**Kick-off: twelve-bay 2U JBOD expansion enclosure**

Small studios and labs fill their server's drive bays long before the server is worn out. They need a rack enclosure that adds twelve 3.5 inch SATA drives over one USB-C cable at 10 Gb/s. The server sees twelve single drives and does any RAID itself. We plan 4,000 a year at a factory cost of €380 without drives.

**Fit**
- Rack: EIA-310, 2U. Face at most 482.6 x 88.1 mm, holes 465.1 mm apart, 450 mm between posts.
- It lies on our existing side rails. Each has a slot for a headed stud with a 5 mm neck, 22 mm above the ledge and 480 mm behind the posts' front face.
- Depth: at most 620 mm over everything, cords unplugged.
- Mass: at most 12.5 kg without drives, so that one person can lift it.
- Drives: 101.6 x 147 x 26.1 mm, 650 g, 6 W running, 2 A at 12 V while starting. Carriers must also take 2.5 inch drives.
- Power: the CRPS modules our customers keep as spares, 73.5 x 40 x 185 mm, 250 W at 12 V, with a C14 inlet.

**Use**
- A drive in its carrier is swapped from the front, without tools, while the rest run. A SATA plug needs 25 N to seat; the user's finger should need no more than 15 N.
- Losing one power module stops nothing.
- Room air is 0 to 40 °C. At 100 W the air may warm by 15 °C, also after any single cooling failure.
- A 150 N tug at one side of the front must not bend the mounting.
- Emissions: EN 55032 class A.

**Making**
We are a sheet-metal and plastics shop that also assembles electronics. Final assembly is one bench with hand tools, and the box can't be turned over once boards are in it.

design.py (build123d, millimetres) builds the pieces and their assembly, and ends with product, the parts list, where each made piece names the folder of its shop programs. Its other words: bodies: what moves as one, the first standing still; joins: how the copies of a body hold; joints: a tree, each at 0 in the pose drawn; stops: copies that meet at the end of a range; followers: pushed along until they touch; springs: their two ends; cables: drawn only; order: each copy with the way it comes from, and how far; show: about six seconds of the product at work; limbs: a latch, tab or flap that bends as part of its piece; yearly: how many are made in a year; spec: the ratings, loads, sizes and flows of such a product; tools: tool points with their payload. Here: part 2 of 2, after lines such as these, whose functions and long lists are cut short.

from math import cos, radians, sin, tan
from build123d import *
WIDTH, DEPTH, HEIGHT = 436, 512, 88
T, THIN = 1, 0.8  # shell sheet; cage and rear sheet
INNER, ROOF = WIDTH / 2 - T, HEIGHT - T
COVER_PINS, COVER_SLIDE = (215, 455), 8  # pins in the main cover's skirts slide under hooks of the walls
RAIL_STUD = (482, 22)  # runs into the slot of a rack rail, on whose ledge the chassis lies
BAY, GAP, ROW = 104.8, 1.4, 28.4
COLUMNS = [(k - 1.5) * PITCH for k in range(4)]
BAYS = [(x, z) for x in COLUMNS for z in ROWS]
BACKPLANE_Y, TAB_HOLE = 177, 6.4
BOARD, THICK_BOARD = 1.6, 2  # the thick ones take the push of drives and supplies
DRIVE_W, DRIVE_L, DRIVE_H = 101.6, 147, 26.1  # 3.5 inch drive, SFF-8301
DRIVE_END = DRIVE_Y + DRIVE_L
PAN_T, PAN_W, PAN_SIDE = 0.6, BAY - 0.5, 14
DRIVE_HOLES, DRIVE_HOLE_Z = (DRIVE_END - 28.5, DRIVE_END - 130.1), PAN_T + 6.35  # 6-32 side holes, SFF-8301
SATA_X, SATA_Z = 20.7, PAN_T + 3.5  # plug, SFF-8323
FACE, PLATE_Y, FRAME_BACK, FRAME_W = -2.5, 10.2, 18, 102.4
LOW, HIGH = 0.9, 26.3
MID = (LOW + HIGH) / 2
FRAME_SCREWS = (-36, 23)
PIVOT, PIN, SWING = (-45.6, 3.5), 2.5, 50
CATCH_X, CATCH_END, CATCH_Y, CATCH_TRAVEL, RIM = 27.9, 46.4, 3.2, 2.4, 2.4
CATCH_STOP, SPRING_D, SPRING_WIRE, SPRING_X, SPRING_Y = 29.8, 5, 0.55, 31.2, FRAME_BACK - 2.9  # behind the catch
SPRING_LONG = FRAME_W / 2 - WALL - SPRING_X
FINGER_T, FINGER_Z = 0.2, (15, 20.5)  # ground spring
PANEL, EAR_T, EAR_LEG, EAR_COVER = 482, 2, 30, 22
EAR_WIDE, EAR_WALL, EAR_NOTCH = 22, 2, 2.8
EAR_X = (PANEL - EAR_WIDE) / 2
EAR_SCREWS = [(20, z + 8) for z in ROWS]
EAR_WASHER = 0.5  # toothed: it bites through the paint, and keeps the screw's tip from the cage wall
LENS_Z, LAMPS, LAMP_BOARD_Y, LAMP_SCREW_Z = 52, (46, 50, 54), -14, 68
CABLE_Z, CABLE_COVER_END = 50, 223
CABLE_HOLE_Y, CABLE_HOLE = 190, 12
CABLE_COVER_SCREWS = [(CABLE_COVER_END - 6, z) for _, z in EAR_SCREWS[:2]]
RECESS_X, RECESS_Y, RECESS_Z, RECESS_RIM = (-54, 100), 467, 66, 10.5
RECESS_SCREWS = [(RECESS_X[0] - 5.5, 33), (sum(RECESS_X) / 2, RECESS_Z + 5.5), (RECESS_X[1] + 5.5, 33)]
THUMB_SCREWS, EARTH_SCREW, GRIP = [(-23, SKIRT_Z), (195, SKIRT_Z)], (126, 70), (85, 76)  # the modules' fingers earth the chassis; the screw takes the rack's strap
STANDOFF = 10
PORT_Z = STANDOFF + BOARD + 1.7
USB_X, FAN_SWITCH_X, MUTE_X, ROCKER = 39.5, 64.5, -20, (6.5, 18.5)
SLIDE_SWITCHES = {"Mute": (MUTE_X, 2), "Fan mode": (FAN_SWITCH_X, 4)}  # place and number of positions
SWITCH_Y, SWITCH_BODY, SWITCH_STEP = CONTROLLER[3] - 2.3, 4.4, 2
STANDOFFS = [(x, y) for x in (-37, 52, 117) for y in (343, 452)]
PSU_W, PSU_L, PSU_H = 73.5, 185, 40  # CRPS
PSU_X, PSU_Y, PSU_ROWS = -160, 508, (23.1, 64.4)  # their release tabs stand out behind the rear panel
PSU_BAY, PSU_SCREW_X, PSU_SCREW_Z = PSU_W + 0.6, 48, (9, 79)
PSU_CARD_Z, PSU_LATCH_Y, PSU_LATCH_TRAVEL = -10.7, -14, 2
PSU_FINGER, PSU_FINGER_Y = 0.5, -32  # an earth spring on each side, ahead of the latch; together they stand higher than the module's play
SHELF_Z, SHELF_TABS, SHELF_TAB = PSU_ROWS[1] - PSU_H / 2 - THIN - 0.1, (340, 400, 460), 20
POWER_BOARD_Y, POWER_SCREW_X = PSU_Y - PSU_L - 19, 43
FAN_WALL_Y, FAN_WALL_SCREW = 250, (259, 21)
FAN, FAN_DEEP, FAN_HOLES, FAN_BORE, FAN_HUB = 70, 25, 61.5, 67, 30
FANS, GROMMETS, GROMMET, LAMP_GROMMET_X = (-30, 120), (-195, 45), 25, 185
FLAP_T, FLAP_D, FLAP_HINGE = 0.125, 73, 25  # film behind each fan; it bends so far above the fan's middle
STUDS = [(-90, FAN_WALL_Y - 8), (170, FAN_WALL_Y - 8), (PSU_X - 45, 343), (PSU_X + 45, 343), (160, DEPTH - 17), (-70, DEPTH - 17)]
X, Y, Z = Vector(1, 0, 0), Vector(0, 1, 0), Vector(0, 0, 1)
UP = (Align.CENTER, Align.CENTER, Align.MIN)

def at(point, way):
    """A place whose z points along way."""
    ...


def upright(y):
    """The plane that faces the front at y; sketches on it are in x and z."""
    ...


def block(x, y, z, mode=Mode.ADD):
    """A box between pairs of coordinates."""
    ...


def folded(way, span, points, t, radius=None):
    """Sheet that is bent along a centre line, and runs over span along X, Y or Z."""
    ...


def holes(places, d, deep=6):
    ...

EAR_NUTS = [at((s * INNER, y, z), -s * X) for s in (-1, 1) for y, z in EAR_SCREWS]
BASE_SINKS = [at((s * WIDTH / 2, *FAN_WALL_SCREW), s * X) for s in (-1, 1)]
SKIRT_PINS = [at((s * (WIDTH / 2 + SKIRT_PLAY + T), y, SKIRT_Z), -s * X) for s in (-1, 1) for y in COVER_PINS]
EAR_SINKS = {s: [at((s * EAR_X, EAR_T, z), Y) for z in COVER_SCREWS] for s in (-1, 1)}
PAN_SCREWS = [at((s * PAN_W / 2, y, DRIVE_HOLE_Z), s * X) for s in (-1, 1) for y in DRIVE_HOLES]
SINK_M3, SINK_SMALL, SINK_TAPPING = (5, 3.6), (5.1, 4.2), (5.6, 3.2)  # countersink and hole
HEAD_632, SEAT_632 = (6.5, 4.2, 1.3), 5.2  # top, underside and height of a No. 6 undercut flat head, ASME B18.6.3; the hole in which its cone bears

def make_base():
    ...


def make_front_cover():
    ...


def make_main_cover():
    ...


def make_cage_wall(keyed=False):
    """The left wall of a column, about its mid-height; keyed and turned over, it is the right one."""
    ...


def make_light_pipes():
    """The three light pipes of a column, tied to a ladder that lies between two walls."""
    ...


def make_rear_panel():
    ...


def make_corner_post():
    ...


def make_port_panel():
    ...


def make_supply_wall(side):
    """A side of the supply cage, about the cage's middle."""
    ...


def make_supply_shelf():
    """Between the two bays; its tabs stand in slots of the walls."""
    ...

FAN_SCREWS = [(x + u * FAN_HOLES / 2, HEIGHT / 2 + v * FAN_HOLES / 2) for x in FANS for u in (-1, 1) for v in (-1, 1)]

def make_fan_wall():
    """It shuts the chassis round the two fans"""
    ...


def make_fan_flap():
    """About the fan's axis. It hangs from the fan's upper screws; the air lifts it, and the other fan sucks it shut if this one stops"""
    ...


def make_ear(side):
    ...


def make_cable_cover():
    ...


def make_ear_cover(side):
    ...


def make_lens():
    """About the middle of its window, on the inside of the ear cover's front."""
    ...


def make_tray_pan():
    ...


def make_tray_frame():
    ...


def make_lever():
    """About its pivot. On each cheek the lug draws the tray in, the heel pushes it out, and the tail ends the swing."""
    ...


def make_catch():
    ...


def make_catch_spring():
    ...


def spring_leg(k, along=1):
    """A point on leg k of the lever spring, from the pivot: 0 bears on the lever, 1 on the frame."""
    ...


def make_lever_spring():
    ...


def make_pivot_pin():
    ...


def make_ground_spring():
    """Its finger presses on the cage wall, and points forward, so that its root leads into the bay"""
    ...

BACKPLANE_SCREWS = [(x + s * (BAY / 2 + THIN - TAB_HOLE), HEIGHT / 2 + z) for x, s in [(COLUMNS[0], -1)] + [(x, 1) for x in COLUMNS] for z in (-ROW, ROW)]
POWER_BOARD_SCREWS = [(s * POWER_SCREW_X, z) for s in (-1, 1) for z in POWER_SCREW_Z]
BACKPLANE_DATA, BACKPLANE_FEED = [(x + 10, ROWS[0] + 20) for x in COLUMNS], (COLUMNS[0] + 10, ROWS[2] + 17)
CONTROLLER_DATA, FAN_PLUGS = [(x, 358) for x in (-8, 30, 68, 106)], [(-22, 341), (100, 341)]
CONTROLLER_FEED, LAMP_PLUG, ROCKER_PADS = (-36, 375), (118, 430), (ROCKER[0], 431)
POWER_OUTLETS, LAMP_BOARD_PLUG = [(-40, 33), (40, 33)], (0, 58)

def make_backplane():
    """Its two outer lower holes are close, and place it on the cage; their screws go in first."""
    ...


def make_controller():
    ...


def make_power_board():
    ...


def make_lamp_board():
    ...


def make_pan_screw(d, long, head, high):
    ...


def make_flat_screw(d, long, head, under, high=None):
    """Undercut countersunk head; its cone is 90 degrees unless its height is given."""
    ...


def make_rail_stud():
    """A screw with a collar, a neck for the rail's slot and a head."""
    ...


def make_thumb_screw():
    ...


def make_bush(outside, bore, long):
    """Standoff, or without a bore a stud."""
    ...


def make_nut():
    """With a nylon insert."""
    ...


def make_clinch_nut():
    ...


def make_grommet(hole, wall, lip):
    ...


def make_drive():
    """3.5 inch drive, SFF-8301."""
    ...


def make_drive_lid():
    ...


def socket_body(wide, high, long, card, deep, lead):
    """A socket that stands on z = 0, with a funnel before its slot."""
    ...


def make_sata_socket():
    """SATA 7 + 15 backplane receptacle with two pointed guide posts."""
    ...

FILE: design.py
def make_supply_socket():
    """CRPS card-edge socket, 2 x 25 at 2.54."""
    return socket_body(72, 9.3, 15.5, (66, 1.8), 8.5, 1.5)


INLET, SUPPLY_FAN_X = (-18.3, 4), 14.5

def make_supply_case():
    """About the middle of its outer face."""
    with BuildPart() as case:
        block((-PSU_W / 2, PSU_W / 2), (-PSU_L, 0), (-PSU_H / 2, PSU_H / 2))
        with BuildSketch(upright(0)), Locations((SUPPLY_FAN_X, 0)):
            Circle(18.5)
            Circle(10, mode=Mode.SUBTRACT)
            with PolarLocations(14, 4, 45):
                Rectangle(12, 2.5, rotation=25, mode=Mode.SUBTRACT)
        extrude(amount=1, mode=Mode.SUBTRACT)
        with BuildSketch(upright(-1)), Locations((SUPPLY_FAN_X, 0)):
            Circle(18.5)
        extrude(amount=10, mode=Mode.SUBTRACT)
        block((INLET[0] - 10, INLET[0] + 10), (-19, 0), (INLET[1] - 13.5, INLET[1] + 13.5), Mode.SUBTRACT)
        block((-PSU_W / 2, -PSU_W / 2 + 3.2), (PSU_LATCH_Y - 7, 0), (-4.2, 4.2), Mode.SUBTRACT)
        with Locations(*[at((x, 0, -16.5), Y) for x in (SUPPLY_FAN_X - 16, SUPPLY_FAN_X + 16, -27.5)]):
            add(make_pan_screw(2, 0.5, 4.6, 1))
        block((-16, -10), (0, 0.6), (-17.5, -15.5))  # status lamp
    return case.part


def make_supply_fan():
    with BuildPart() as fan:
        with Locations(at((SUPPLY_FAN_X, -11, 0), Y)):
            Cylinder(18.5, 6, align=UP)
            Cylinder(10, 10, align=UP)
            with Locations((0, 0, 6)), PolarLocations(13.5, 7):
                Box(8, 7, 1, rotation=(35, 0, 0))
    return fan.part


def make_supply_inlet():
    """IEC 60320 C14, on its side."""
    x, z = INLET
    with BuildPart() as inlet:
        block((x - 10, x + 10), (-19, 0), (z - 13.5, z + 13.5))
        block((x - 11.5, x + 11.5), (0, 2), (z - 14.5, z + 14.5))
        with BuildSketch(upright(2)) as recess, Locations(INLET):
            Rectangle(16.3, 24.25)
            chamfer(recess.vertices().group_by(Axis.X)[-1], 4.5)
        extrude(amount=18, mode=Mode.SUBTRACT)
        for u, v, long in ((-2, -7, 12), (-2, 7, 12), (2, 0, 15)):
            block((x + u - 2, x + u + 2), (-16, long - 16), (z + v - 1, z + v + 1))
    return inlet.part


def make_supply_handle():
    with BuildPart() as handle:
        add(folded(Z, (15.5, 19.5), [(-3.5, 0), (-3.5, 24), (33, 24), (33, 0)], 4))
    return handle.part


def make_supply_latch():
    """A leaf with a barb, in a groove of the case."""
    x, t = -PSU_W / 2, 0.6
    with BuildPart() as latch:
        with BuildSketch(Plane.XY.offset(-4)):
            Polygon((x, 0.5), (x, PSU_LATCH_Y), (x - 1.8, PSU_LATCH_Y), (x - 1.8, PSU_LATCH_Y - 1), (x, PSU_LATCH_Y - 6), (x + t, PSU_LATCH_Y - 6),
                    (x - 1.8 + t, PSU_LATCH_Y - t), (x + t, PSU_LATCH_Y - t), (x + t, 0.5), align=None)
        extrude(amount=8, dir=Z)
    return latch.part


def make_supply_finger():
    """One of the module's two earth springs"""
    with BuildPart() as finger:
        with BuildSketch(Plane.XY.offset(-15)), Locations((PSU_W / 2, PSU_FINGER_Y)):
            Polygon((0, -7), (PSU_FINGER, 0), (0, 7), (0, 5), (PSU_FINGER - 0.15, 0), (0, -5), align=None)
        extrude(amount=30, dir=Z)
    return finger.part


def make_supply_tab():
    with BuildPart() as tab:
        with BuildSketch(Plane.YZ.offset(-PSU_W / 2)), Locations((9, -3)):
            RectangleRounded(17, 20, 3)
        extrude(amount=4.5)
    return tab.part


def make_supply_card():
    with BuildPart() as card:
        block((-32.7, 32.7), (-PSU_L - 11.5, -PSU_L), (PSU_CARD_Z - 0.8, PSU_CARD_Z + 0.8))
        chamfer(card.faces().sort_by(Axis.Y)[0].edges(), 0.5)
    return card.part


def make_fan_frame():
    """The air goes toward +z."""
    with BuildPart() as frame:
        with BuildSketch(Plane.XY, Plane.XY.offset(FAN_DEEP - 4)):
            RectangleRounded(FAN, FAN, 3.5)
        extrude(amount=4)
        Cylinder(FAN / 2 - 0.2, FAN_DEEP, align=UP)
        Hole(FAN_BORE / 2)
        with Locations((0, 0, FAN_DEEP - 3)):
            Cylinder(FAN_HUB / 2, 3, align=UP)
            Box(FAN_BORE + 1, 3, 3, align=UP)
            Box(3, FAN_BORE + 1, 3, align=UP)
        with GridLocations(FAN_HOLES, FAN_HOLES, 2, 2):
            Hole(4.3 / 2)
    return frame.part


def make_fan_rotor():
    with BuildPart() as rotor:
        with Locations((0, 0, 11)):
            with PolarLocations(FAN_HUB / 2 + 8, 7):
                Box(20, 22, 1.2, rotation=(50, 0, 0))
            Cylinder(FAN_BORE / 2 - 1, 21, mode=Mode.INTERSECT)
            Cylinder(FAN_HUB / 2, 21)
    return rotor.part


def make_switch_housing():
    """Rocker switch for a cut-out of 8.5 x 13.5; the panel's face is z = 0."""
    with BuildPart() as housing:
        with BuildSketch():
            RectangleRounded(10.5, 15, 1)
        extrude(amount=1.5)
        block((-4.1, 4.1), (-6.6, 6.6), (-10.5, 0))
        with BuildSketch(Plane.YZ):  # snap wedges
            Polygon((6.55, -THIN), (7.3, -THIN - 0.1), (6.55, -6.8), align=None)
            mirror(about=Plane.YZ)
        extrude(amount=1.9, both=True)
        block((-3.4, 3.4), (-5.6, 5.6), (-4, 2), Mode.SUBTRACT)
        holes([at((0, 0, 0.75), X)], 1.3, 7.7)
        for y in (0, 5):
            block((-1.4, 1.4), (y - 0.4, y + 0.4), (-16.5, -10.5))
    return housing.part


def make_switch_rocker():
    with BuildPart() as rocker:
        with BuildSketch(Plane.YZ.offset(-3.25)), Locations(Location((0, 0.75), 11)):
            Circle(5.45)
            Polygon((0, 1.05), (-5.45, 2.1), (-5.45, -2), (5.45, -2), (5.45, 2.1), align=None, mode=Mode.INTERSECT)
        extrude(amount=6.5)
        with Locations(at((0, 0, 0.75), X)):
            Cylinder(0.6, 7.6)
    return rocker.part


def make_slide_switch(positions):
    """Right-angle slide switch; it stands on the board, and its knob points to +y."""
    travel = SWITCH_STEP * (positions - 1)
    with BuildPart() as switch:
        Box(travel + 6.6, SWITCH_BODY, SWITCH_BODY, align=UP)
        block((-travel / 2 - 1, travel / 2 + 1), (-1, SWITCH_BODY), (1.15, 3.25), Mode.SUBTRACT)
    return switch.part


def make_slide_knob(positions):
    """At its first position."""
    with BuildPart() as knob, Locations((-SWITCH_STEP * (positions - 1) / 2, 0)):
        block((-1, 1), (-0.95, SWITCH_BODY / 2 + 4), (1.2, 3.2))
    return knob.part


if __name__ == "__main__":
    keyed_wall, flap, finger, rail_stud, cover_pin = make_cage_wall(True), make_fan_flap(), make_supply_finger(), make_rail_stud(), make_bush(3, 0, 4)
    cage_wall, pipes, pan, frame, lever, catch = make_cage_wall(), make_light_pipes(), make_tray_pan(), make_tray_frame(), make_lever(), make_catch()
    catch_spring, lever_spring, pin, ground_spring = make_catch_spring(), make_lever_spring(), make_pivot_pin(), make_ground_spring()
    drive, drive_lid, sata_socket, supply_socket = make_drive(), make_drive_lid(), make_sata_socket(), make_supply_socket()
    case, supply_fan, inlet, handle = make_supply_case(), make_supply_fan(), make_supply_inlet(), make_supply_handle()
    latch, tab, card = make_supply_latch(), make_supply_tab(), make_supply_card()
    fan_frame, fan_rotor, grommet, nut, thumb_screw = make_fan_frame(), make_fan_rotor(), make_grommet(GROMMET, 4.5, 2), make_nut(), make_thumb_screw()
    m3, m4, tapping, fan_screw = make_pan_screw(3, 5, 5.6, 2.4), make_pan_screw(4, 5, 8, 3.1), make_pan_screw(2.2, 6.5, 4.2, 1.8), make_pan_screw(4.8, 9.5, 9.1, 4)
    flat_m3, drive_screw, cover_screw = make_flat_screw(3, 5, *SINK_M3), make_flat_screw(3.5, 4.8, *HEAD_632), make_flat_screw(2.9, 9.5, *SINK_TAPPING)
    standoff, stud, clinch_nut = make_bush(4.2, 3, STANDOFF), make_bush(3, 0, 8), make_clinch_nut()
    lamp_grommet, ear_washer = make_grommet(CABLE_HOLE, 1.5, 0.8), make_bush(8, 4.3, EAR_WASHER)

    ear_seats = [(at((s * (WIDTH / 2 + EAR_T), y, z), s * X), s > 0 and k < 2) for s in (-1, 1) for k, (y, z) in enumerate(EAR_SCREWS)]  # two lie under the cable cover
    trays = [Location((x, 0, z)) for x, z in BAYS]
    supplies = [Location((PSU_X, PSU_Y, z)) for z in PSU_ROWS]
    fans = [Plane((x, FAN_WALL_Y - FAN_DEEP, HEIGHT / 2), X, Y).location for x in FANS]
    switch = Plane((ROCKER[0], RECESS_Y, ROCKER[1]), X, Y).location
    mute, mode = (Location((x, SWITCH_Y, STANDOFF + BOARD)) for x in (MUTE_X, FAN_SWITCH_X))
    assembly = Compound(children=[
        Location() * make_base(),  # Base-1
        Location() * make_front_cover(),  # Front cover-1
        Location() * make_main_cover(),  # Main cover-1
        *[Location((x - BAY / 2 - THIN, 0, HEIGHT / 2)) * cage_wall for x in COLUMNS],  # Cage wall
        *[Location((x + BAY / 2 + THIN, 0, HEIGHT / 2), (0, 180, 0)) * keyed_wall for x in COLUMNS],  # Keyed cage wall
        *[Location((x + BAY / 2 + THIN + 0.1, 0, 0)) * pipes for x in COLUMNS],  # Light pipes
        Location() * make_rear_panel(),  # Rear panel-1
        Location() * make_corner_post(),  # Corner post-1
        Location() * make_port_panel(),  # Port panel-1
        Location((PSU_X, 0, 0)) * make_supply_wall(-1),  # Outer supply wall-1
        Location((PSU_X, 0, 0)) * make_supply_wall(1),  # Inner supply wall-1
        Location((PSU_X, 0, SHELF_Z)) * make_supply_shelf(),  # Supply shelf-1
        Location() * make_fan_wall(),  # Fan wall-1
        *[Location((x, 0, HEIGHT / 2)) * upright(FAN_WALL_Y + T + FLAP_T).location * flap for x in FANS],  # Fan flap
        Location() * make_ear(-1),  # Left ear-1
        Location() * make_ear(1),  # Right ear-1
        Location() * make_ear_cover(-1),  # Left ear cover-1
        Location() * make_ear_cover(1),  # Right ear cover-1
        Location() * make_cable_cover(),  # Cable cover-1
        Location((EAR_X, EAR_WALL - EAR_COVER, LENS_Z)) * make_lens(),  # Lens-1
        upright(BACKPLANE_Y + THICK_BOARD).location * make_backplane(),  # Backplane-1
        Location((0, 0, STANDOFF)) * make_controller(),  # Controller board-1
        Location((PSU_X, 0, 0)) * upright(POWER_BOARD_Y).location * make_power_board(),  # Power board-1
        Location((EAR_X, 0, 0)) * upright(LAMP_BOARD_Y + BOARD).location * make_lamp_board(),  # Lamp board-1
        *[tray * pan for tray in trays],  # Tray pan
        *[tray * frame for tray in trays],  # Tray frame
        *[tray * Location(PIVOT) * lever for tray in trays],  # Lever
        *[tray * catch for tray in trays],  # Catch
        *[tray * at((SPRING_X, SPRING_Y, MID), X) * catch_spring for tray in trays],  # Catch spring
        *[tray * Location((*PIVOT, MID)) * lever_spring for tray in trays],  # Lever spring
        *[tray * Location((*PIVOT, HIGH + 0.1)) * pin for tray in trays],  # Pivot pin
        *[tray * ground_spring for tray in trays],  # Ground spring
        *[tray * at((x, FRAME_BACK + PAN_T + FINGER_T * (x < 0), MID), Y) * tapping for tray in trays for x in FRAME_SCREWS],  # Frame screw
        *[tray * drive for tray in trays],  # Drive
        *[tray * drive_lid for tray in trays],  # Drive lid
        *[tray * place * drive_screw for tray in trays for place in PAN_SCREWS],  # Drive screw
        *[tray * Location((SATA_X, BACKPLANE_Y, SATA_Z), (90, 0, 0)) * sata_socket for tray in trays],  # SATA socket
        *[Location((PSU_X, POWER_BOARD_Y, z + PSU_CARD_Z), (-90, 0, 0)) * supply_socket for z in PSU_ROWS],  # Supply socket
        *[place * case for place in supplies],  # Supply case
        *[place * supply_fan for place in supplies],  # Supply fan
        *[place * inlet for place in supplies],  # Supply inlet
        *[place * handle for place in supplies],  # Supply handle
        *[place * latch for place in supplies],  # Supply latch
        *[place * Rot(Y=turn) * finger for turn in (0, 180) for place in supplies],  # Supply finger
        *[place * tab for place in supplies],  # Supply tab
        *[place * card for place in supplies],  # Supply card edge
        *[place * fan_frame for place in fans],  # Fan frame
        *[place * fan_rotor for place in fans],  # Fan rotor
        switch * make_switch_housing(),  # Switch housing-1
        switch * make_switch_rocker(),  # Switch rocker-1
        mute * make_slide_switch(SLIDE_SWITCHES["Mute"][1]),  # Mute switch-1
        mute * make_slide_knob(SLIDE_SWITCHES["Mute"][1]),  # Mute knob-1
        mode * make_slide_switch(SLIDE_SWITCHES["Fan mode"][1]),  # Fan mode switch-1
        mode * make_slide_knob(SLIDE_SWITCHES["Fan mode"][1]),  # Fan mode knob-1
        *[at((x, FAN_WALL_Y, HEIGHT / 2), Y) * grommet for x in GROMMETS],  # Grommet
        at((INNER, CABLE_HOLE_Y, CABLE_Z), X) * lamp_grommet,  # Lamp grommet-1
        at((LAMP_GROMMET_X, FAN_WALL_Y, HEIGHT / 2), Y) * lamp_grommet,  # Lamp grommet-2
        *[place * cover_pin for place in SKIRT_PINS],  # Cover pin
        *[place * clinch_nut for place in EAR_NUTS],  # Ear nut
        *[Location(spot) * standoff for spot in STANDOFFS],  # Standoff
        *[Location(spot) * stud for spot in STUDS],  # Stud
        *[Location((*spot, T + (T if k < 2 else THIN))) * nut for k, spot in enumerate(STUDS)],  # Nut
        *[at((x, BACKPLANE_Y + THICK_BOARD, z), Y) * m3 for x, z in BACKPLANE_SCREWS],  # Backplane screw
        *[Location((*spot, STANDOFF + BOARD)) * m3 for spot in STANDOFFS],  # Controller screw
        *[at((PSU_X + x, POWER_BOARD_Y - THICK_BOARD, z), -Y) * m3 for x, z in POWER_BOARD_SCREWS],  # Power board screw
        *[at((PSU_X + s * PSU_SCREW_X, DEPTH, z), Y) * m3 for s in (-1, 1) for z in PSU_SCREW_Z],  # Supply cage screw
        *[at((x, DEPTH + THIN, z), Y) * m3 for x, z in RECESS_SCREWS],  # Port panel screw
        at((EARTH_SCREW[0], DEPTH, EARTH_SCREW[1]), Y) * make_bush(6, 3.2, 0.4),  # Earth washer-1
        at((EARTH_SCREW[0], DEPTH + 0.4, EARTH_SCREW[1]), Y) * m3,  # Earth screw-1
        *[at((WIDTH / 2 + THIN, *screw), X) * m3 for screw in CABLE_COVER_SCREWS],  # Cable cover screw
        *[at((s * WIDTH / 2, *RAIL_STUD), s * X) * rail_stud for s in (-1, 1)],  # Rail stud
        *[place * ear_washer for place, covered in ear_seats if not covered],  # Ear washer
        *[place * Location((0, 0, THIN if covered else EAR_WASHER)) * m4 for place, covered in ear_seats],  # Ear screw
        *[place * cover_screw for s in (-1, 1) for place in EAR_SINKS[s]],  # Ear cover screw
        at((EAR_X, LAMP_BOARD_Y + BOARD, LAMP_SCREW_Z), Y) * tapping,  # Lamp board screw-1
        *[place * flat_m3 for place in BASE_SINKS],  # Fan wall screw
        *[at((x, FAN_WALL_Y + T + FLAP_T * (z > HEIGHT / 2), z), Y) * fan_screw for x, z in FAN_SCREWS],  # Fan screw
        *[at((x, DEPTH + T, z), Y) * thumb_screw for x, z in THUMB_SCREWS],  # Thumb screw
    ])


# The product
STEEL, BLACK = "galvanised steel DX51D", "#2f2e33 plastic"
BAY_NUMBERS = range(1, len(BAYS) + 1)


def made(name, material, finish, **more):
    return {name: {"folder": name.lower().replace(" ", "_"), "material": material, "finish": finish, **more}}


def copies(name, count, first=1):
    return [f"{name}-{k}" for k in range(first, first + count)]


def thread(d, pitch, start, end, male=True):
    return {"male": male, "d": d, "pitch": pitch, "from": list(start), "to": list(end)}


def bought_screw(name, d, pitch, long, sunk=0):
    return {"bought": name, "material": "steel", "finish": "zinc steel", "threads": [thread(d, pitch, (0, 0, -sunk), (0, 0, -long))]}


def put(names, way, travel):
    return {"put": names if isinstance(names, list) else [names], "from": list(way), "travel": travel}


SUPPLY = "CRPS power supply module, 100 to 240 V in, 12 V 250 W out, fused"
SUPPLY_PARTS = ["Supply case", "Supply fan", "Supply inlet", "Supply handle", "Supply card edge", "Supply finger"]
AXIAL_FAN = "axial fan 70 x 70 x 25, 12 V 3.6 W 42 CFM 80 Pa"
SWITCH = "miniature snap-in rocker switch, 1-pole, 3 A"
HARD_DRIVE = "3.5 inch SATA hard drive, 6 W"
pieces = {}
for name in ("Base", "Front cover", "Main cover", "Cage wall", "Keyed cage wall", "Rear panel", "Corner post", "Port panel", "Outer supply wall", "Inner supply wall", "Supply shelf", "Fan wall", "Cable cover", "Tray pan"):
    pieces |= made(name, STEEL, "zinc steel")
for name in ("Left ear", "Right ear"):
    pieces |= made(name, "steel DC01", "black paint")
for name in ("Left ear cover", "Right ear cover", "Tray frame", "Lever"):
    pieces |= made(name, "PC-ABS V0", BLACK)
for name in ("Backplane", "Controller board", "Power board", "Lamp board"):
    pieces |= made(name, "FR4", "green")
for name in ("Catch spring", "Lever spring"):
    pieces |= made(name, "spring steel", "steel")
pieces |= made("Catch", "acetal (POM)", BLACK) | made("Light pipes", "PC", "#c4f03c plastic") | made("Lens", "PC", "clear")  # the pipes are clear, and green when lit
pieces |= made("Pivot pin", "cold-heading steel C10C", "zinc steel") | made("Ground spring", "stainless spring steel 301", "stainless steel", flexible=True)
pieces |= made("Fan flap", "PC V0", "black plastic", flexible=True)
# The pan head machine screws, but for the earth screw, are bought with a locking patch
pieces |= {f"{name} screw": {"bought": "ISO7045 M3x5"} for name in ("Backplane", "Controller", "Power board", "Supply cage", "Port panel", "Earth", "Cable cover")}
pieces |= {
    "Rail stud": bought_screw("headed rail stud M4 x 5, neck 5 x 3, head 8", 4, 0.7, 5),
    "Earth washer": {"bought": "toothed lock washer DIN 6797 A 3.2", "material": "spring steel", "finish": "zinc steel"},
    "Ear washer": {"bought": "toothed lock washer DIN 6797 A 4.3", "material": "spring steel", "finish": "zinc steel"},
    "Cover pin": {"bought": "flush-head self-clinching pin 3 x 4", "material": "steel", "finish": "zinc steel"},
    "Ear screw": {"bought": "ISO7045 M4x5"},
    "Frame screw": {"bought": "TAPPING 2.2x6.5"},
    "Lamp board screw": {"bought": "TAPPING 2.2x6.5"},
    "Fan screw": {"bought": "TAPPING 4.8x9.5"},
    "Fan wall screw": bought_screw("undercut flat head screw M3 x 5", 3, 0.5, 5, (SINK_M3[0] - SINK_M3[1]) / 2),
    "Drive screw": bought_screw("undercut flat head screw 6-32 x 3/16", 3.5, 0.794, 4.8, HEAD_632[2]) | {"prop": True},  # sold with the product, but they come and go with the drives
    "Ear cover screw": bought_screw("countersunk thread-forming screw 2.9 x 9.5", 2.9, -1.1, 9.5, (SINK_TAPPING[0] - SINK_TAPPING[1]) / 2),
    "Thumb screw": bought_screw("knurled thumb screw M3 x 6, head 9", 3, 0.5, 6),
    "Standoff": {"bought": "STANDOFF M3x10"},
    "Stud": {"bought": "STUD M3x8"},
    "Nut": {"bought": "ISO10511 M3"},
    "Ear nut": {"bought": "CLINCH M4"},
    "Grommet": {"bought": "slit rubber grommet for a 25 mm hole, 25 x 16, 1 mm panel", "material": "rubber", "finish": "black rubber", "grams": 2},
    "Lamp grommet": {"bought": "flat rubber grommet for a 12 mm hole, 12 x 9, 1 mm panel", "material": "rubber", "finish": "black rubber", "grams": 0.3},
    "Drive": {"bought": HARD_DRIVE, "prop": True, "material": "aluminium", "finish": "black paint", "grams": 580,
              "threads": [thread(3.5, 0.794, (s * DRIVE_W / 2, y, DRIVE_HOLE_Z), (s * (PAN_W / 2 - 6), y, DRIVE_HOLE_Z), False) for s in (-1, 1) for y in DRIVE_HOLES]},
    "Drive lid": {"bought": HARD_DRIVE, "prop": True, "material": "stainless steel", "finish": "stainless steel", "grams": 70},
    "SATA socket": {"bought": "SATA 7 + 15 vertical backplane receptacle with guide posts", "material": "LCP", "finish": "black plastic", "grams": 3},
    "Supply socket": {"bought": "card-edge socket 2 x 25 at 2.54, vertical", "material": "PBT", "finish": "black plastic", "grams": 12},
    "Supply case": {"bought": SUPPLY, "material": "steel", "finish": "zinc steel", "grams": 760},
    "Supply fan": {"bought": SUPPLY, "material": "PBT", "finish": "black plastic", "grams": 30},
    "Supply inlet": {"bought": SUPPLY, "material": "PA66", "finish": "black plastic", "grams": 12},
    "Supply handle": {"bought": SUPPLY, "material": "steel", "finish": "black plastic", "grams": 8},
    "Supply latch": {"bought": SUPPLY, "material": "spring steel", "finish": "stainless steel", "grams": 1, "flexible": True},
    "Supply finger": {"bought": SUPPLY, "material": "stainless spring steel", "finish": "stainless steel", "grams": 0.5, "flexible": True},
    "Supply tab": {"bought": SUPPLY, "material": "PC-ABS", "finish": "#12b8a6 plastic", "grams": 2},
    "Supply card edge": {"bought": SUPPLY, "material": "FR4", "finish": "gold", "grams": 3},
    "Fan frame": {"bought": AXIAL_FAN, "material": "PBT", "finish": "black plastic", "grams": 45},
    "Fan rotor": {"bought": AXIAL_FAN, "material": "PBT", "finish": "dark grey plastic", "grams": 30},
    "Switch housing": {"bought": SWITCH, "material": "PA66", "finish": "black plastic", "grams": 1.4},
    "Switch rocker": {"bought": SWITCH, "material": "PA66", "finish": "black plastic", "grams": 0.5},
}

bodies = {"chassis": ["Base-1"], "rocker": ["Switch rocker-1"]}
joints = [{"name": "power", "type": "hinge", "on": "chassis", "moves": "rocker", "at": [ROCKER[0], RECESS_Y + 0.75, ROCKER[1]], "axis": [-1, 0, 0], "range": [0, 22],
           "holds_by": ["Switch rocker-1", "Switch housing-1"]}]
walls = copies("Cage wall", 4) + copies("Keyed cage wall", 4)
joins = [[wall, sheet, "weld"] for wall in walls for sheet in ("Base-1", "Front cover-1")] + [["Front cover-1", "Base-1", "weld"]]  # spot welds; the skirts' are series welds, made from outside
joins += [[part, "Base-1", "press"] for part in copies("Standoff", len(STANDOFFS)) + copies("Stud", len(STUDS)) + copies("Ear nut", len(EAR_NUTS))]
joins += [[pin, "Main cover-1", "press"] for pin in copies("Cover pin", len(SKIRT_PINS))]
joins += [[part, "Fan wall-1", "snap"] for part in copies("Grommet", 2) + ["Lamp grommet-2"]] + [["Lamp grommet-1", "Base-1", "snap"], ["Switch housing-1", "Port panel-1", "snap"]]
stops, springs, followers, unit_steps, switch_steps = [], [], [], [], []
limbs = [{"name": f"flap{n}", "of": f"Fan flap-{n}", "box": [[-FLAP_D, -FLAP_D, -1], [FLAP_D, FLAP_HINGE, 1]], "at": [x, FAN_WALL_Y + T + FLAP_T / 2, HEIGHT / 2 + FLAP_HINGE], "axis": [1, 0, 0], "range": [0, 45]}
         for n, x in enumerate(FANS, 1)]

for name, (x, positions) in SLIDE_SWITCHES.items():
    switch, knob, joint = f"{name} switch", f"{name} knob", name.lower()
    pieces |= {part: {"bought": f"right-angle board slide switch, {positions} positions, knob 4 long", "material": material, "finish": finish}
               for part, material, finish in ((switch, "steel", "nickel"), (knob, "PA66", "black plastic"))}
    bodies[joint] = [f"{knob}-1"]
    joins += [[f"{switch}-1", "Controller board-1", "solder"]]
    joints += [{"name": joint, "type": "slide", "on": "chassis", "moves": joint, "at": [x, SWITCH_Y, PORT_Z], "axis": [1, 0, 0], "range": [0, SWITCH_STEP * (positions - 1)], "holds_by": [f"{knob}-1", f"{switch}-1"]}]
    switch_steps += [put([f"{switch}-1", f"{knob}-1"], Z, 5)]

for n, (x, z) in zip(BAY_NUMBERS, BAYS):
    tray, lever, catch, wall = f"tray{n}", f"lever{n}", f"catch{n}", f"Cage wall-{COLUMNS.index(x) + 1}"
    pivot, seat = Vector(x + PIVOT[0], PIVOT[1], z + MID), Vector(x + SPRING_X, SPRING_Y, z + MID)
    frame_screws, drive_screws = copies("Frame screw", 2, 2 * n - 1), copies("Drive screw", 4, 4 * n - 3)
    bodies[tray] = [f"{name}-{n}" for name in ("Tray pan", "Tray frame", "Pivot pin", "Catch spring", "Lever spring", "Ground spring", "Drive", "Drive lid")] + frame_screws + drive_screws
    bodies |= {lever: [f"Lever-{n}"], catch: [f"Catch-{n}"]}
    joins += [[f"Pivot pin-{n}", f"Tray frame-{n}", "press"], [f"SATA socket-{n}", "Backplane-1", "solder"]]
    joints += [  # the catch need be held back only until the barb has passed
        {"name": tray, "type": "slide", "on": "chassis", "moves": tray, "at": [x, 0, z], "axis": [0, -1, 0], "range": [0, DRIVE_END], "comes_out": True, "after": {lever: SWING, catch: CATCH_TRAVEL}},
        {"name": lever, "type": "hinge", "on": tray, "moves": lever, "at": list(pivot), "axis": [0, 0, -1], "range": [0, SWING], "after": {catch: CATCH_TRAVEL}, "holds_by": [f"Catch-{n}", f"Lever-{n}"]},
        {"name": catch, "type": "slide", "on": tray, "moves": catch, "at": list(seat), "axis": [1, 0, 0], "range": [0, CATCH_TRAVEL]}]
    followers += [{"joint": tray, "between": [f"Lever-{n}", wall], "pushed": True}]
    stops += [{"joint": joint, "at": end, "between": [f"{part}-{n}", f"Tray frame-{n}"]}
              for joint, part, ends in ((lever, "Lever", (0, SWING)), (catch, "Catch", (0, CATCH_TRAVEL))) for end in ends]
    stops += [{"joint": tray, "at": 0, "between": [f"Tray pan-{n}", wall]}]
    springs += [{"copy": f"Catch spring-{n}", "from": [catch, list(seat)], "to": [tray, list(seat + X * SPRING_LONG)]},
                {"copy": f"Lever spring-{n}", "from": [lever, list(pivot + spring_leg(0))], "to": [tray, list(pivot + spring_leg(1))]}]
    unit_steps += [{"group": tray, "steps": [
        {"put": [f"Tray frame-{n}"]}, {"put": [f"Lever spring-{n}"], "path": [[8, 0, 0], [0, -20, 0]]}, put(f"Lever-{n}", -Y, 20), put(f"Pivot pin-{n}", Z, 30), {"put": [f"Catch-{n}"], "path": [[CATCH_TRAVEL, 0, 0], [0, 20, 0]]}, put(f"Catch spring-{n}", Y, 10),
        put(f"Tray pan-{n}", Y, 10), {"put": [f"Ground spring-{n}"], "path": [[0, 15, 0], [0, 0, 20]]}, put(frame_screws, Y, 10), put([f"Drive-{n}", f"Drive lid-{n}"], Z, 30), put(drive_screws[:2], -X, 8), put(drive_screws[2:], X, 8)]}]

for n, z in enumerate(PSU_ROWS, 1):
    supply, latch = f"supply{n}", f"latch{n}"
    bodies |= {supply: [f"{name}-{n}" for name in SUPPLY_PARTS] + [f"Supply finger-{n + len(PSU_ROWS)}"], latch: [f"Supply latch-{n}", f"Supply tab-{n}"], f"rotor{n}": [f"Fan rotor-{n}"]}
    joins += [[f"Supply socket-{n}", "Power board-1", "solder"]]
    joints += [
        {"name": supply, "type": "slide", "on": "chassis", "moves": supply, "at": [PSU_X, PSU_Y, z], "axis": [0, 1, 0], "range": [0, PSU_L + 30], "comes_out": True, "after": {latch: PSU_LATCH_TRAVEL}},
        {"name": latch, "type": "slide", "on": supply, "moves": latch, "at": [PSU_X - PSU_W / 2, PSU_Y, z], "axis": [1, 0, 0], "range": [0, PSU_LATCH_TRAVEL], "holds_by": [f"Supply latch-{n}", f"Supply case-{n}"]},
        {"name": f"fan{n}", "type": "hinge", "on": "chassis", "moves": f"rotor{n}", "at": [FANS[n - 1], FAN_WALL_Y, HEIGHT / 2], "axis": [0, 1, 0]}]
    stops += [{"joint": supply, "at": 0, "between": [f"Supply case-{n}", "Inner supply wall-1"]}]
    unit_steps += [put(bodies[supply] + bodies[latch], Y, PSU_L + 35)]

order = [
    {"put": ["Base-1"]}, put(copies("Standoff", len(STANDOFFS)) + copies("Stud", len(STUDS)), -Z, 12), put(copies("Ear nut", 3), X, 6), put(copies("Ear nut", 3, 4), -X, 6),
    *[put(wall, Z, 90) for wall in walls], put("Front cover-1", Z, 15), put(copies("Light pipes", 4), Y, 180),
    {"group": "backplane", "steps": [{"put": ["Backplane-1"]}, put(copies("SATA socket", len(BAYS)), -Y, 10)]},
    {"put": ["@backplane"], "path": [[0, 25, 0], [0, 0, 90]]}, put(copies("Backplane screw", len(BACKPLANE_SCREWS)), Y, 8),
    {"group": "power board", "steps": [{"put": ["Power board-1"]}, put(copies("Supply socket", 2), Y, 10)]},
    {"group": "supply cage", "steps": [{"put": ["Outer supply wall-1"]}, put("Supply shelf-1", X, 20), put("Inner supply wall-1", X, 20), put("@power board", -Y, 25), put(copies("Power board screw", len(POWER_BOARD_SCREWS)), -Y, 8)]},
    put("@supply cage", Z, 90), put(copies("Nut", 2, 3), Z, 8),
    {"group": "controller", "steps": [{"put": ["Controller board-1"]}, *switch_steps]}, put("@controller", Z, 90), put(copies("Controller screw", len(STANDOFFS)), Z, 8),
    put(["Rear panel-1", "Corner post-1"], Z, 90), put(copies("Nut", 2, 5), Z, 8), put("Rail stud-1", -X, 8), put("Rail stud-2", X, 8), put("Earth washer-1", Y, 5), put(copies("Supply cage screw", 4) + ["Earth screw-1"], Y, 8),
    put("Port panel-1", Y, 50), put(copies("Port panel screw", 3), Y, 8), put(["Switch housing-1", "Switch rocker-1"], Y, 20),
    {"group": "fans", "steps": [{"put": ["Fan wall-1"]}, put(copies("Grommet", 2) + ["Lamp grommet-2"], -Y, 6), put(["Fan frame-1", "Fan rotor-1"], -Y, 30), put(["Fan frame-2", "Fan rotor-2"], -Y, 30),
                                put(copies("Fan flap", 2), Y, 20), put(copies("Fan screw", 8), Y, 12)]},
    put("@fans", Z, 90), put(copies("Nut", 2), Z, 8), put("Fan wall screw-1", -X, 8), put("Fan wall screw-2", X, 8),
    {"group": "left ear", "steps": [{"put": ["Left ear cover-1"]}, put("Left ear-1", Y, 10), put(copies("Ear cover screw", 2), Y, 12)]},
    put("@left ear", -X, 10), put(copies("Ear washer", 3), -X, 5), put(copies("Ear screw", 3), -X, 8),
    {"group": "right ear", "steps": [{"put": ["Right ear cover-1"]}, put("Lens-1", Y, 25), put("Lamp board-1", Y, 20), put("Lamp board screw-1", Y, 20), put("Right ear-1", Y, 10), put(copies("Ear cover screw", 2, 3), Y, 12)]},
    put("@right ear", X, 10), put("Lamp grommet-1", X, 6), put("Cable cover-1", X, 10), put("Ear washer-4", X, 5), put(copies("Ear screw", 3, 4) + copies("Cable cover screw", 2), X, 8),
    {"group": "cover", "steps": [{"put": ["Main cover-1"]}, put(copies("Cover pin", 2), -X, 6), put(copies("Cover pin", 2, 3), X, 6)]},
    {"put": ["@cover"], "path": [[0, COVER_SLIDE, 0], [0, 0, 20]]}, put(copies("Thumb screw", 2), Y, 8),
    *unit_steps, put([f"@tray{n}" for n in BAY_NUMBERS], -Y, DRIVE_END + 5)]  # they go in with their levers open, which are then shut


def cable(d, colour, *way):
    return {"d": d, "finish": f"{colour} plastic", "through": [["chassis", list(point), list(heading)] for point, heading in way]}


# Harnesses
BEHIND, ABOVE, MIDDLE, PLUG, POWER_PLUG = BACKPLANE_Y + THICK_BOARD, STANDOFF + BOARD, HEIGHT / 2, 11, 12.8
DATA_RUN_Y = FAN_WALL_Y - FAN_DEEP - 6.5
cables = []
for (x, z), (u, v), (across, up) in zip(BACKPLANE_DATA, CONTROLLER_DATA, ((-3.5, -3.5), (-3.5, 3.5), (3.5, 3.5), (3.5, -3.5))):
    hole = Vector(GROMMETS[1] + across, FAN_WALL_Y, MIDDLE + up)
    side = X if x < hole.X else -X  # the far ones lie on the floor, one on the other, under the fans' inlets
    floor = [(Vector(x, DATA_RUN_Y, 8.5 + up) + 32 * side, side), (Vector(hole.X, DATA_RUN_Y, 8.5 + up) - (40 + up) * side, side)] if abs(x - hole.X) > 80 else []
    aim = Vector(u - hole.X, v - hole.Y - 35).normalized()  # the data cables bend at four diameters or more
    cables += [cable(6, "black", ((x, BEHIND + PLUG, z), Y), *floor, (hole, Y), (hole + 35 * Y, Y), (Vector(u, v, MIDDLE + 8) - 30 * aim, aim), ((u, v, ABOVE + PLUG), -Z))]
for colour, s in (("yellow", 1), ("black", -1)):
    cables += [cable(5, colour, ((PSU_X + POWER_OUTLETS[0][0] + 2.75 * s, POWER_BOARD_Y - THICK_BOARD - POWER_PLUG, POWER_OUTLETS[0][1]), -Y), ((GROMMETS[0] + 2.75 * s, FAN_WALL_Y, MIDDLE - 3), -Y),
                     ((BACKPLANE_FEED[0], BEHIND + POWER_PLUG, BACKPLANE_FEED[1] + 2.75 * s), -Y)),
               cable(3.5, colour, ((PSU_X + POWER_OUTLETS[1][0], POWER_BOARD_Y - THICK_BOARD - PLUG + 2, POWER_OUTLETS[1][1] - 3 * s), -Y), ((-103, 277, 36 - 3 * s), X), ((-80, 313, MIDDLE - 3 * s), Y),
                     ((CONTROLLER_FEED[0], CONTROLLER_FEED[1] - 3 * s, ABOVE + PLUG - 2), -Z)),
               cable(1.3, colour, ((ROCKER[0], RECESS_Y - 16.5, ROCKER[1] - 2.5 + 2.5 * s), -Y), ((ROCKER_PADS[0] - 2 * s, ROCKER_PADS[1], ABOVE), -Z))]
for x, (u, v), side, spread in zip(FANS, FAN_PLUGS, (1, -1), (7, 5.8)):  # the fans' leads lie round the data cables in the slit grommet, whose hole passes their plugs
    hole = Vector(GROMMETS[1], FAN_WALL_Y, MIDDLE)
    for colour, s, way in (("yellow", -1.27, Z), ("black", -3.81, -X), ("green", 1.27, -Z), ("blue", 3.81, X)):
        cables += [cable(1.2, colour, ((x + side * FAN / 2, FAN_WALL_Y - FAN_DEEP / 2, MIDDLE + s), side * X), (hole + spread * way, Y),
                         (hole + 50 * Y + spread * way, Y), ((u + s, v, ABOVE + 7), -Z))]
for s in (-1.8, -0.6, 0.6, 1.8):  # the lamps' ribbon runs outside the right wall, under the cable cover
    cables += [cable(1, "grey", ((EAR_X + s, LAMP_BOARD_Y + BOARD + 3, LAMP_BOARD_PLUG[1]), Y), ((WIDTH / 2 + 4.5, 0, CABLE_Z + s), Y - X), ((WIDTH / 2 + 1.4, 9, CABLE_Z + s), Y),
                     ((WIDTH / 2 + 1.4, CABLE_HOLE_Y - 4.5, CABLE_Z + s), Y), ((INNER - 4, CABLE_HOLE_Y + 3, CABLE_Z + s), Y - X), ((LAMP_GROMMET_X, FAN_WALL_Y, MIDDLE + s), Y), ((LAMP_PLUG[0], LAMP_PLUG[1] + s, ABOVE + 3), -Z))]

SHOWN, EJECT = 9, 5.5
tray, lever, catch = (f"{joint}{SHOWN}" for joint in ("tray", "lever", "catch"))
moves = [({catch: CATCH_TRAVEL}, 0.4), ({lever: SWING}, 0.8), ({tray: 120, catch: 0}, 1.3), ({tray: EJECT}, 1.2), ({lever: 8, catch: CATCH_TRAVEL}, 0.7), ({lever: 0}, 0.3), ({catch: 0}, 0.3)]

product = {
    "name": "Twelve-bay 2U drive expansion enclosure", "yearly": 4000,
    "pieces": pieces, "bodies": bodies, "joins": joins, "joints": joints, "stops": stops, "followers": followers, "springs": springs, "limbs": limbs, "cables": cables, "order": order,
    "show": [{"light": True, "seconds": 0.3}, {"move": {"fan1": 720, "fan2": 720, "flap1": 35, "flap2": 35}, "seconds": 0.7, "steady": True}, *[{"move": move, "seconds": seconds} for move, seconds in moves]],
    "spec": {
        "size": [PANEL, None, HEIGHT], "grams": 11000, "volts": 230, "watts": 100,
        "mates": [["Left ear-1", "rack 19 2U"], ["Tray pan-1", "drive 3.5 bay"], ["Outer supply wall-1", "CRPS bay"], ["Supply case-1", "CRPS"], ["Supply inlet-1", "C14"]],
        "swap": {"pull": [0, -1, 0], "grip": "Lever-1", "release": "catch1", "tools": False},
        "air": {"in": [0, -1, 0], "watts": 100, "rise": 15},
        "work": [{"drive": "lever1", "by": "finger", "out": "tray1", "travel": EJECT, "newtons": 25}]},  # a SATA plug goes in with 25 N
}
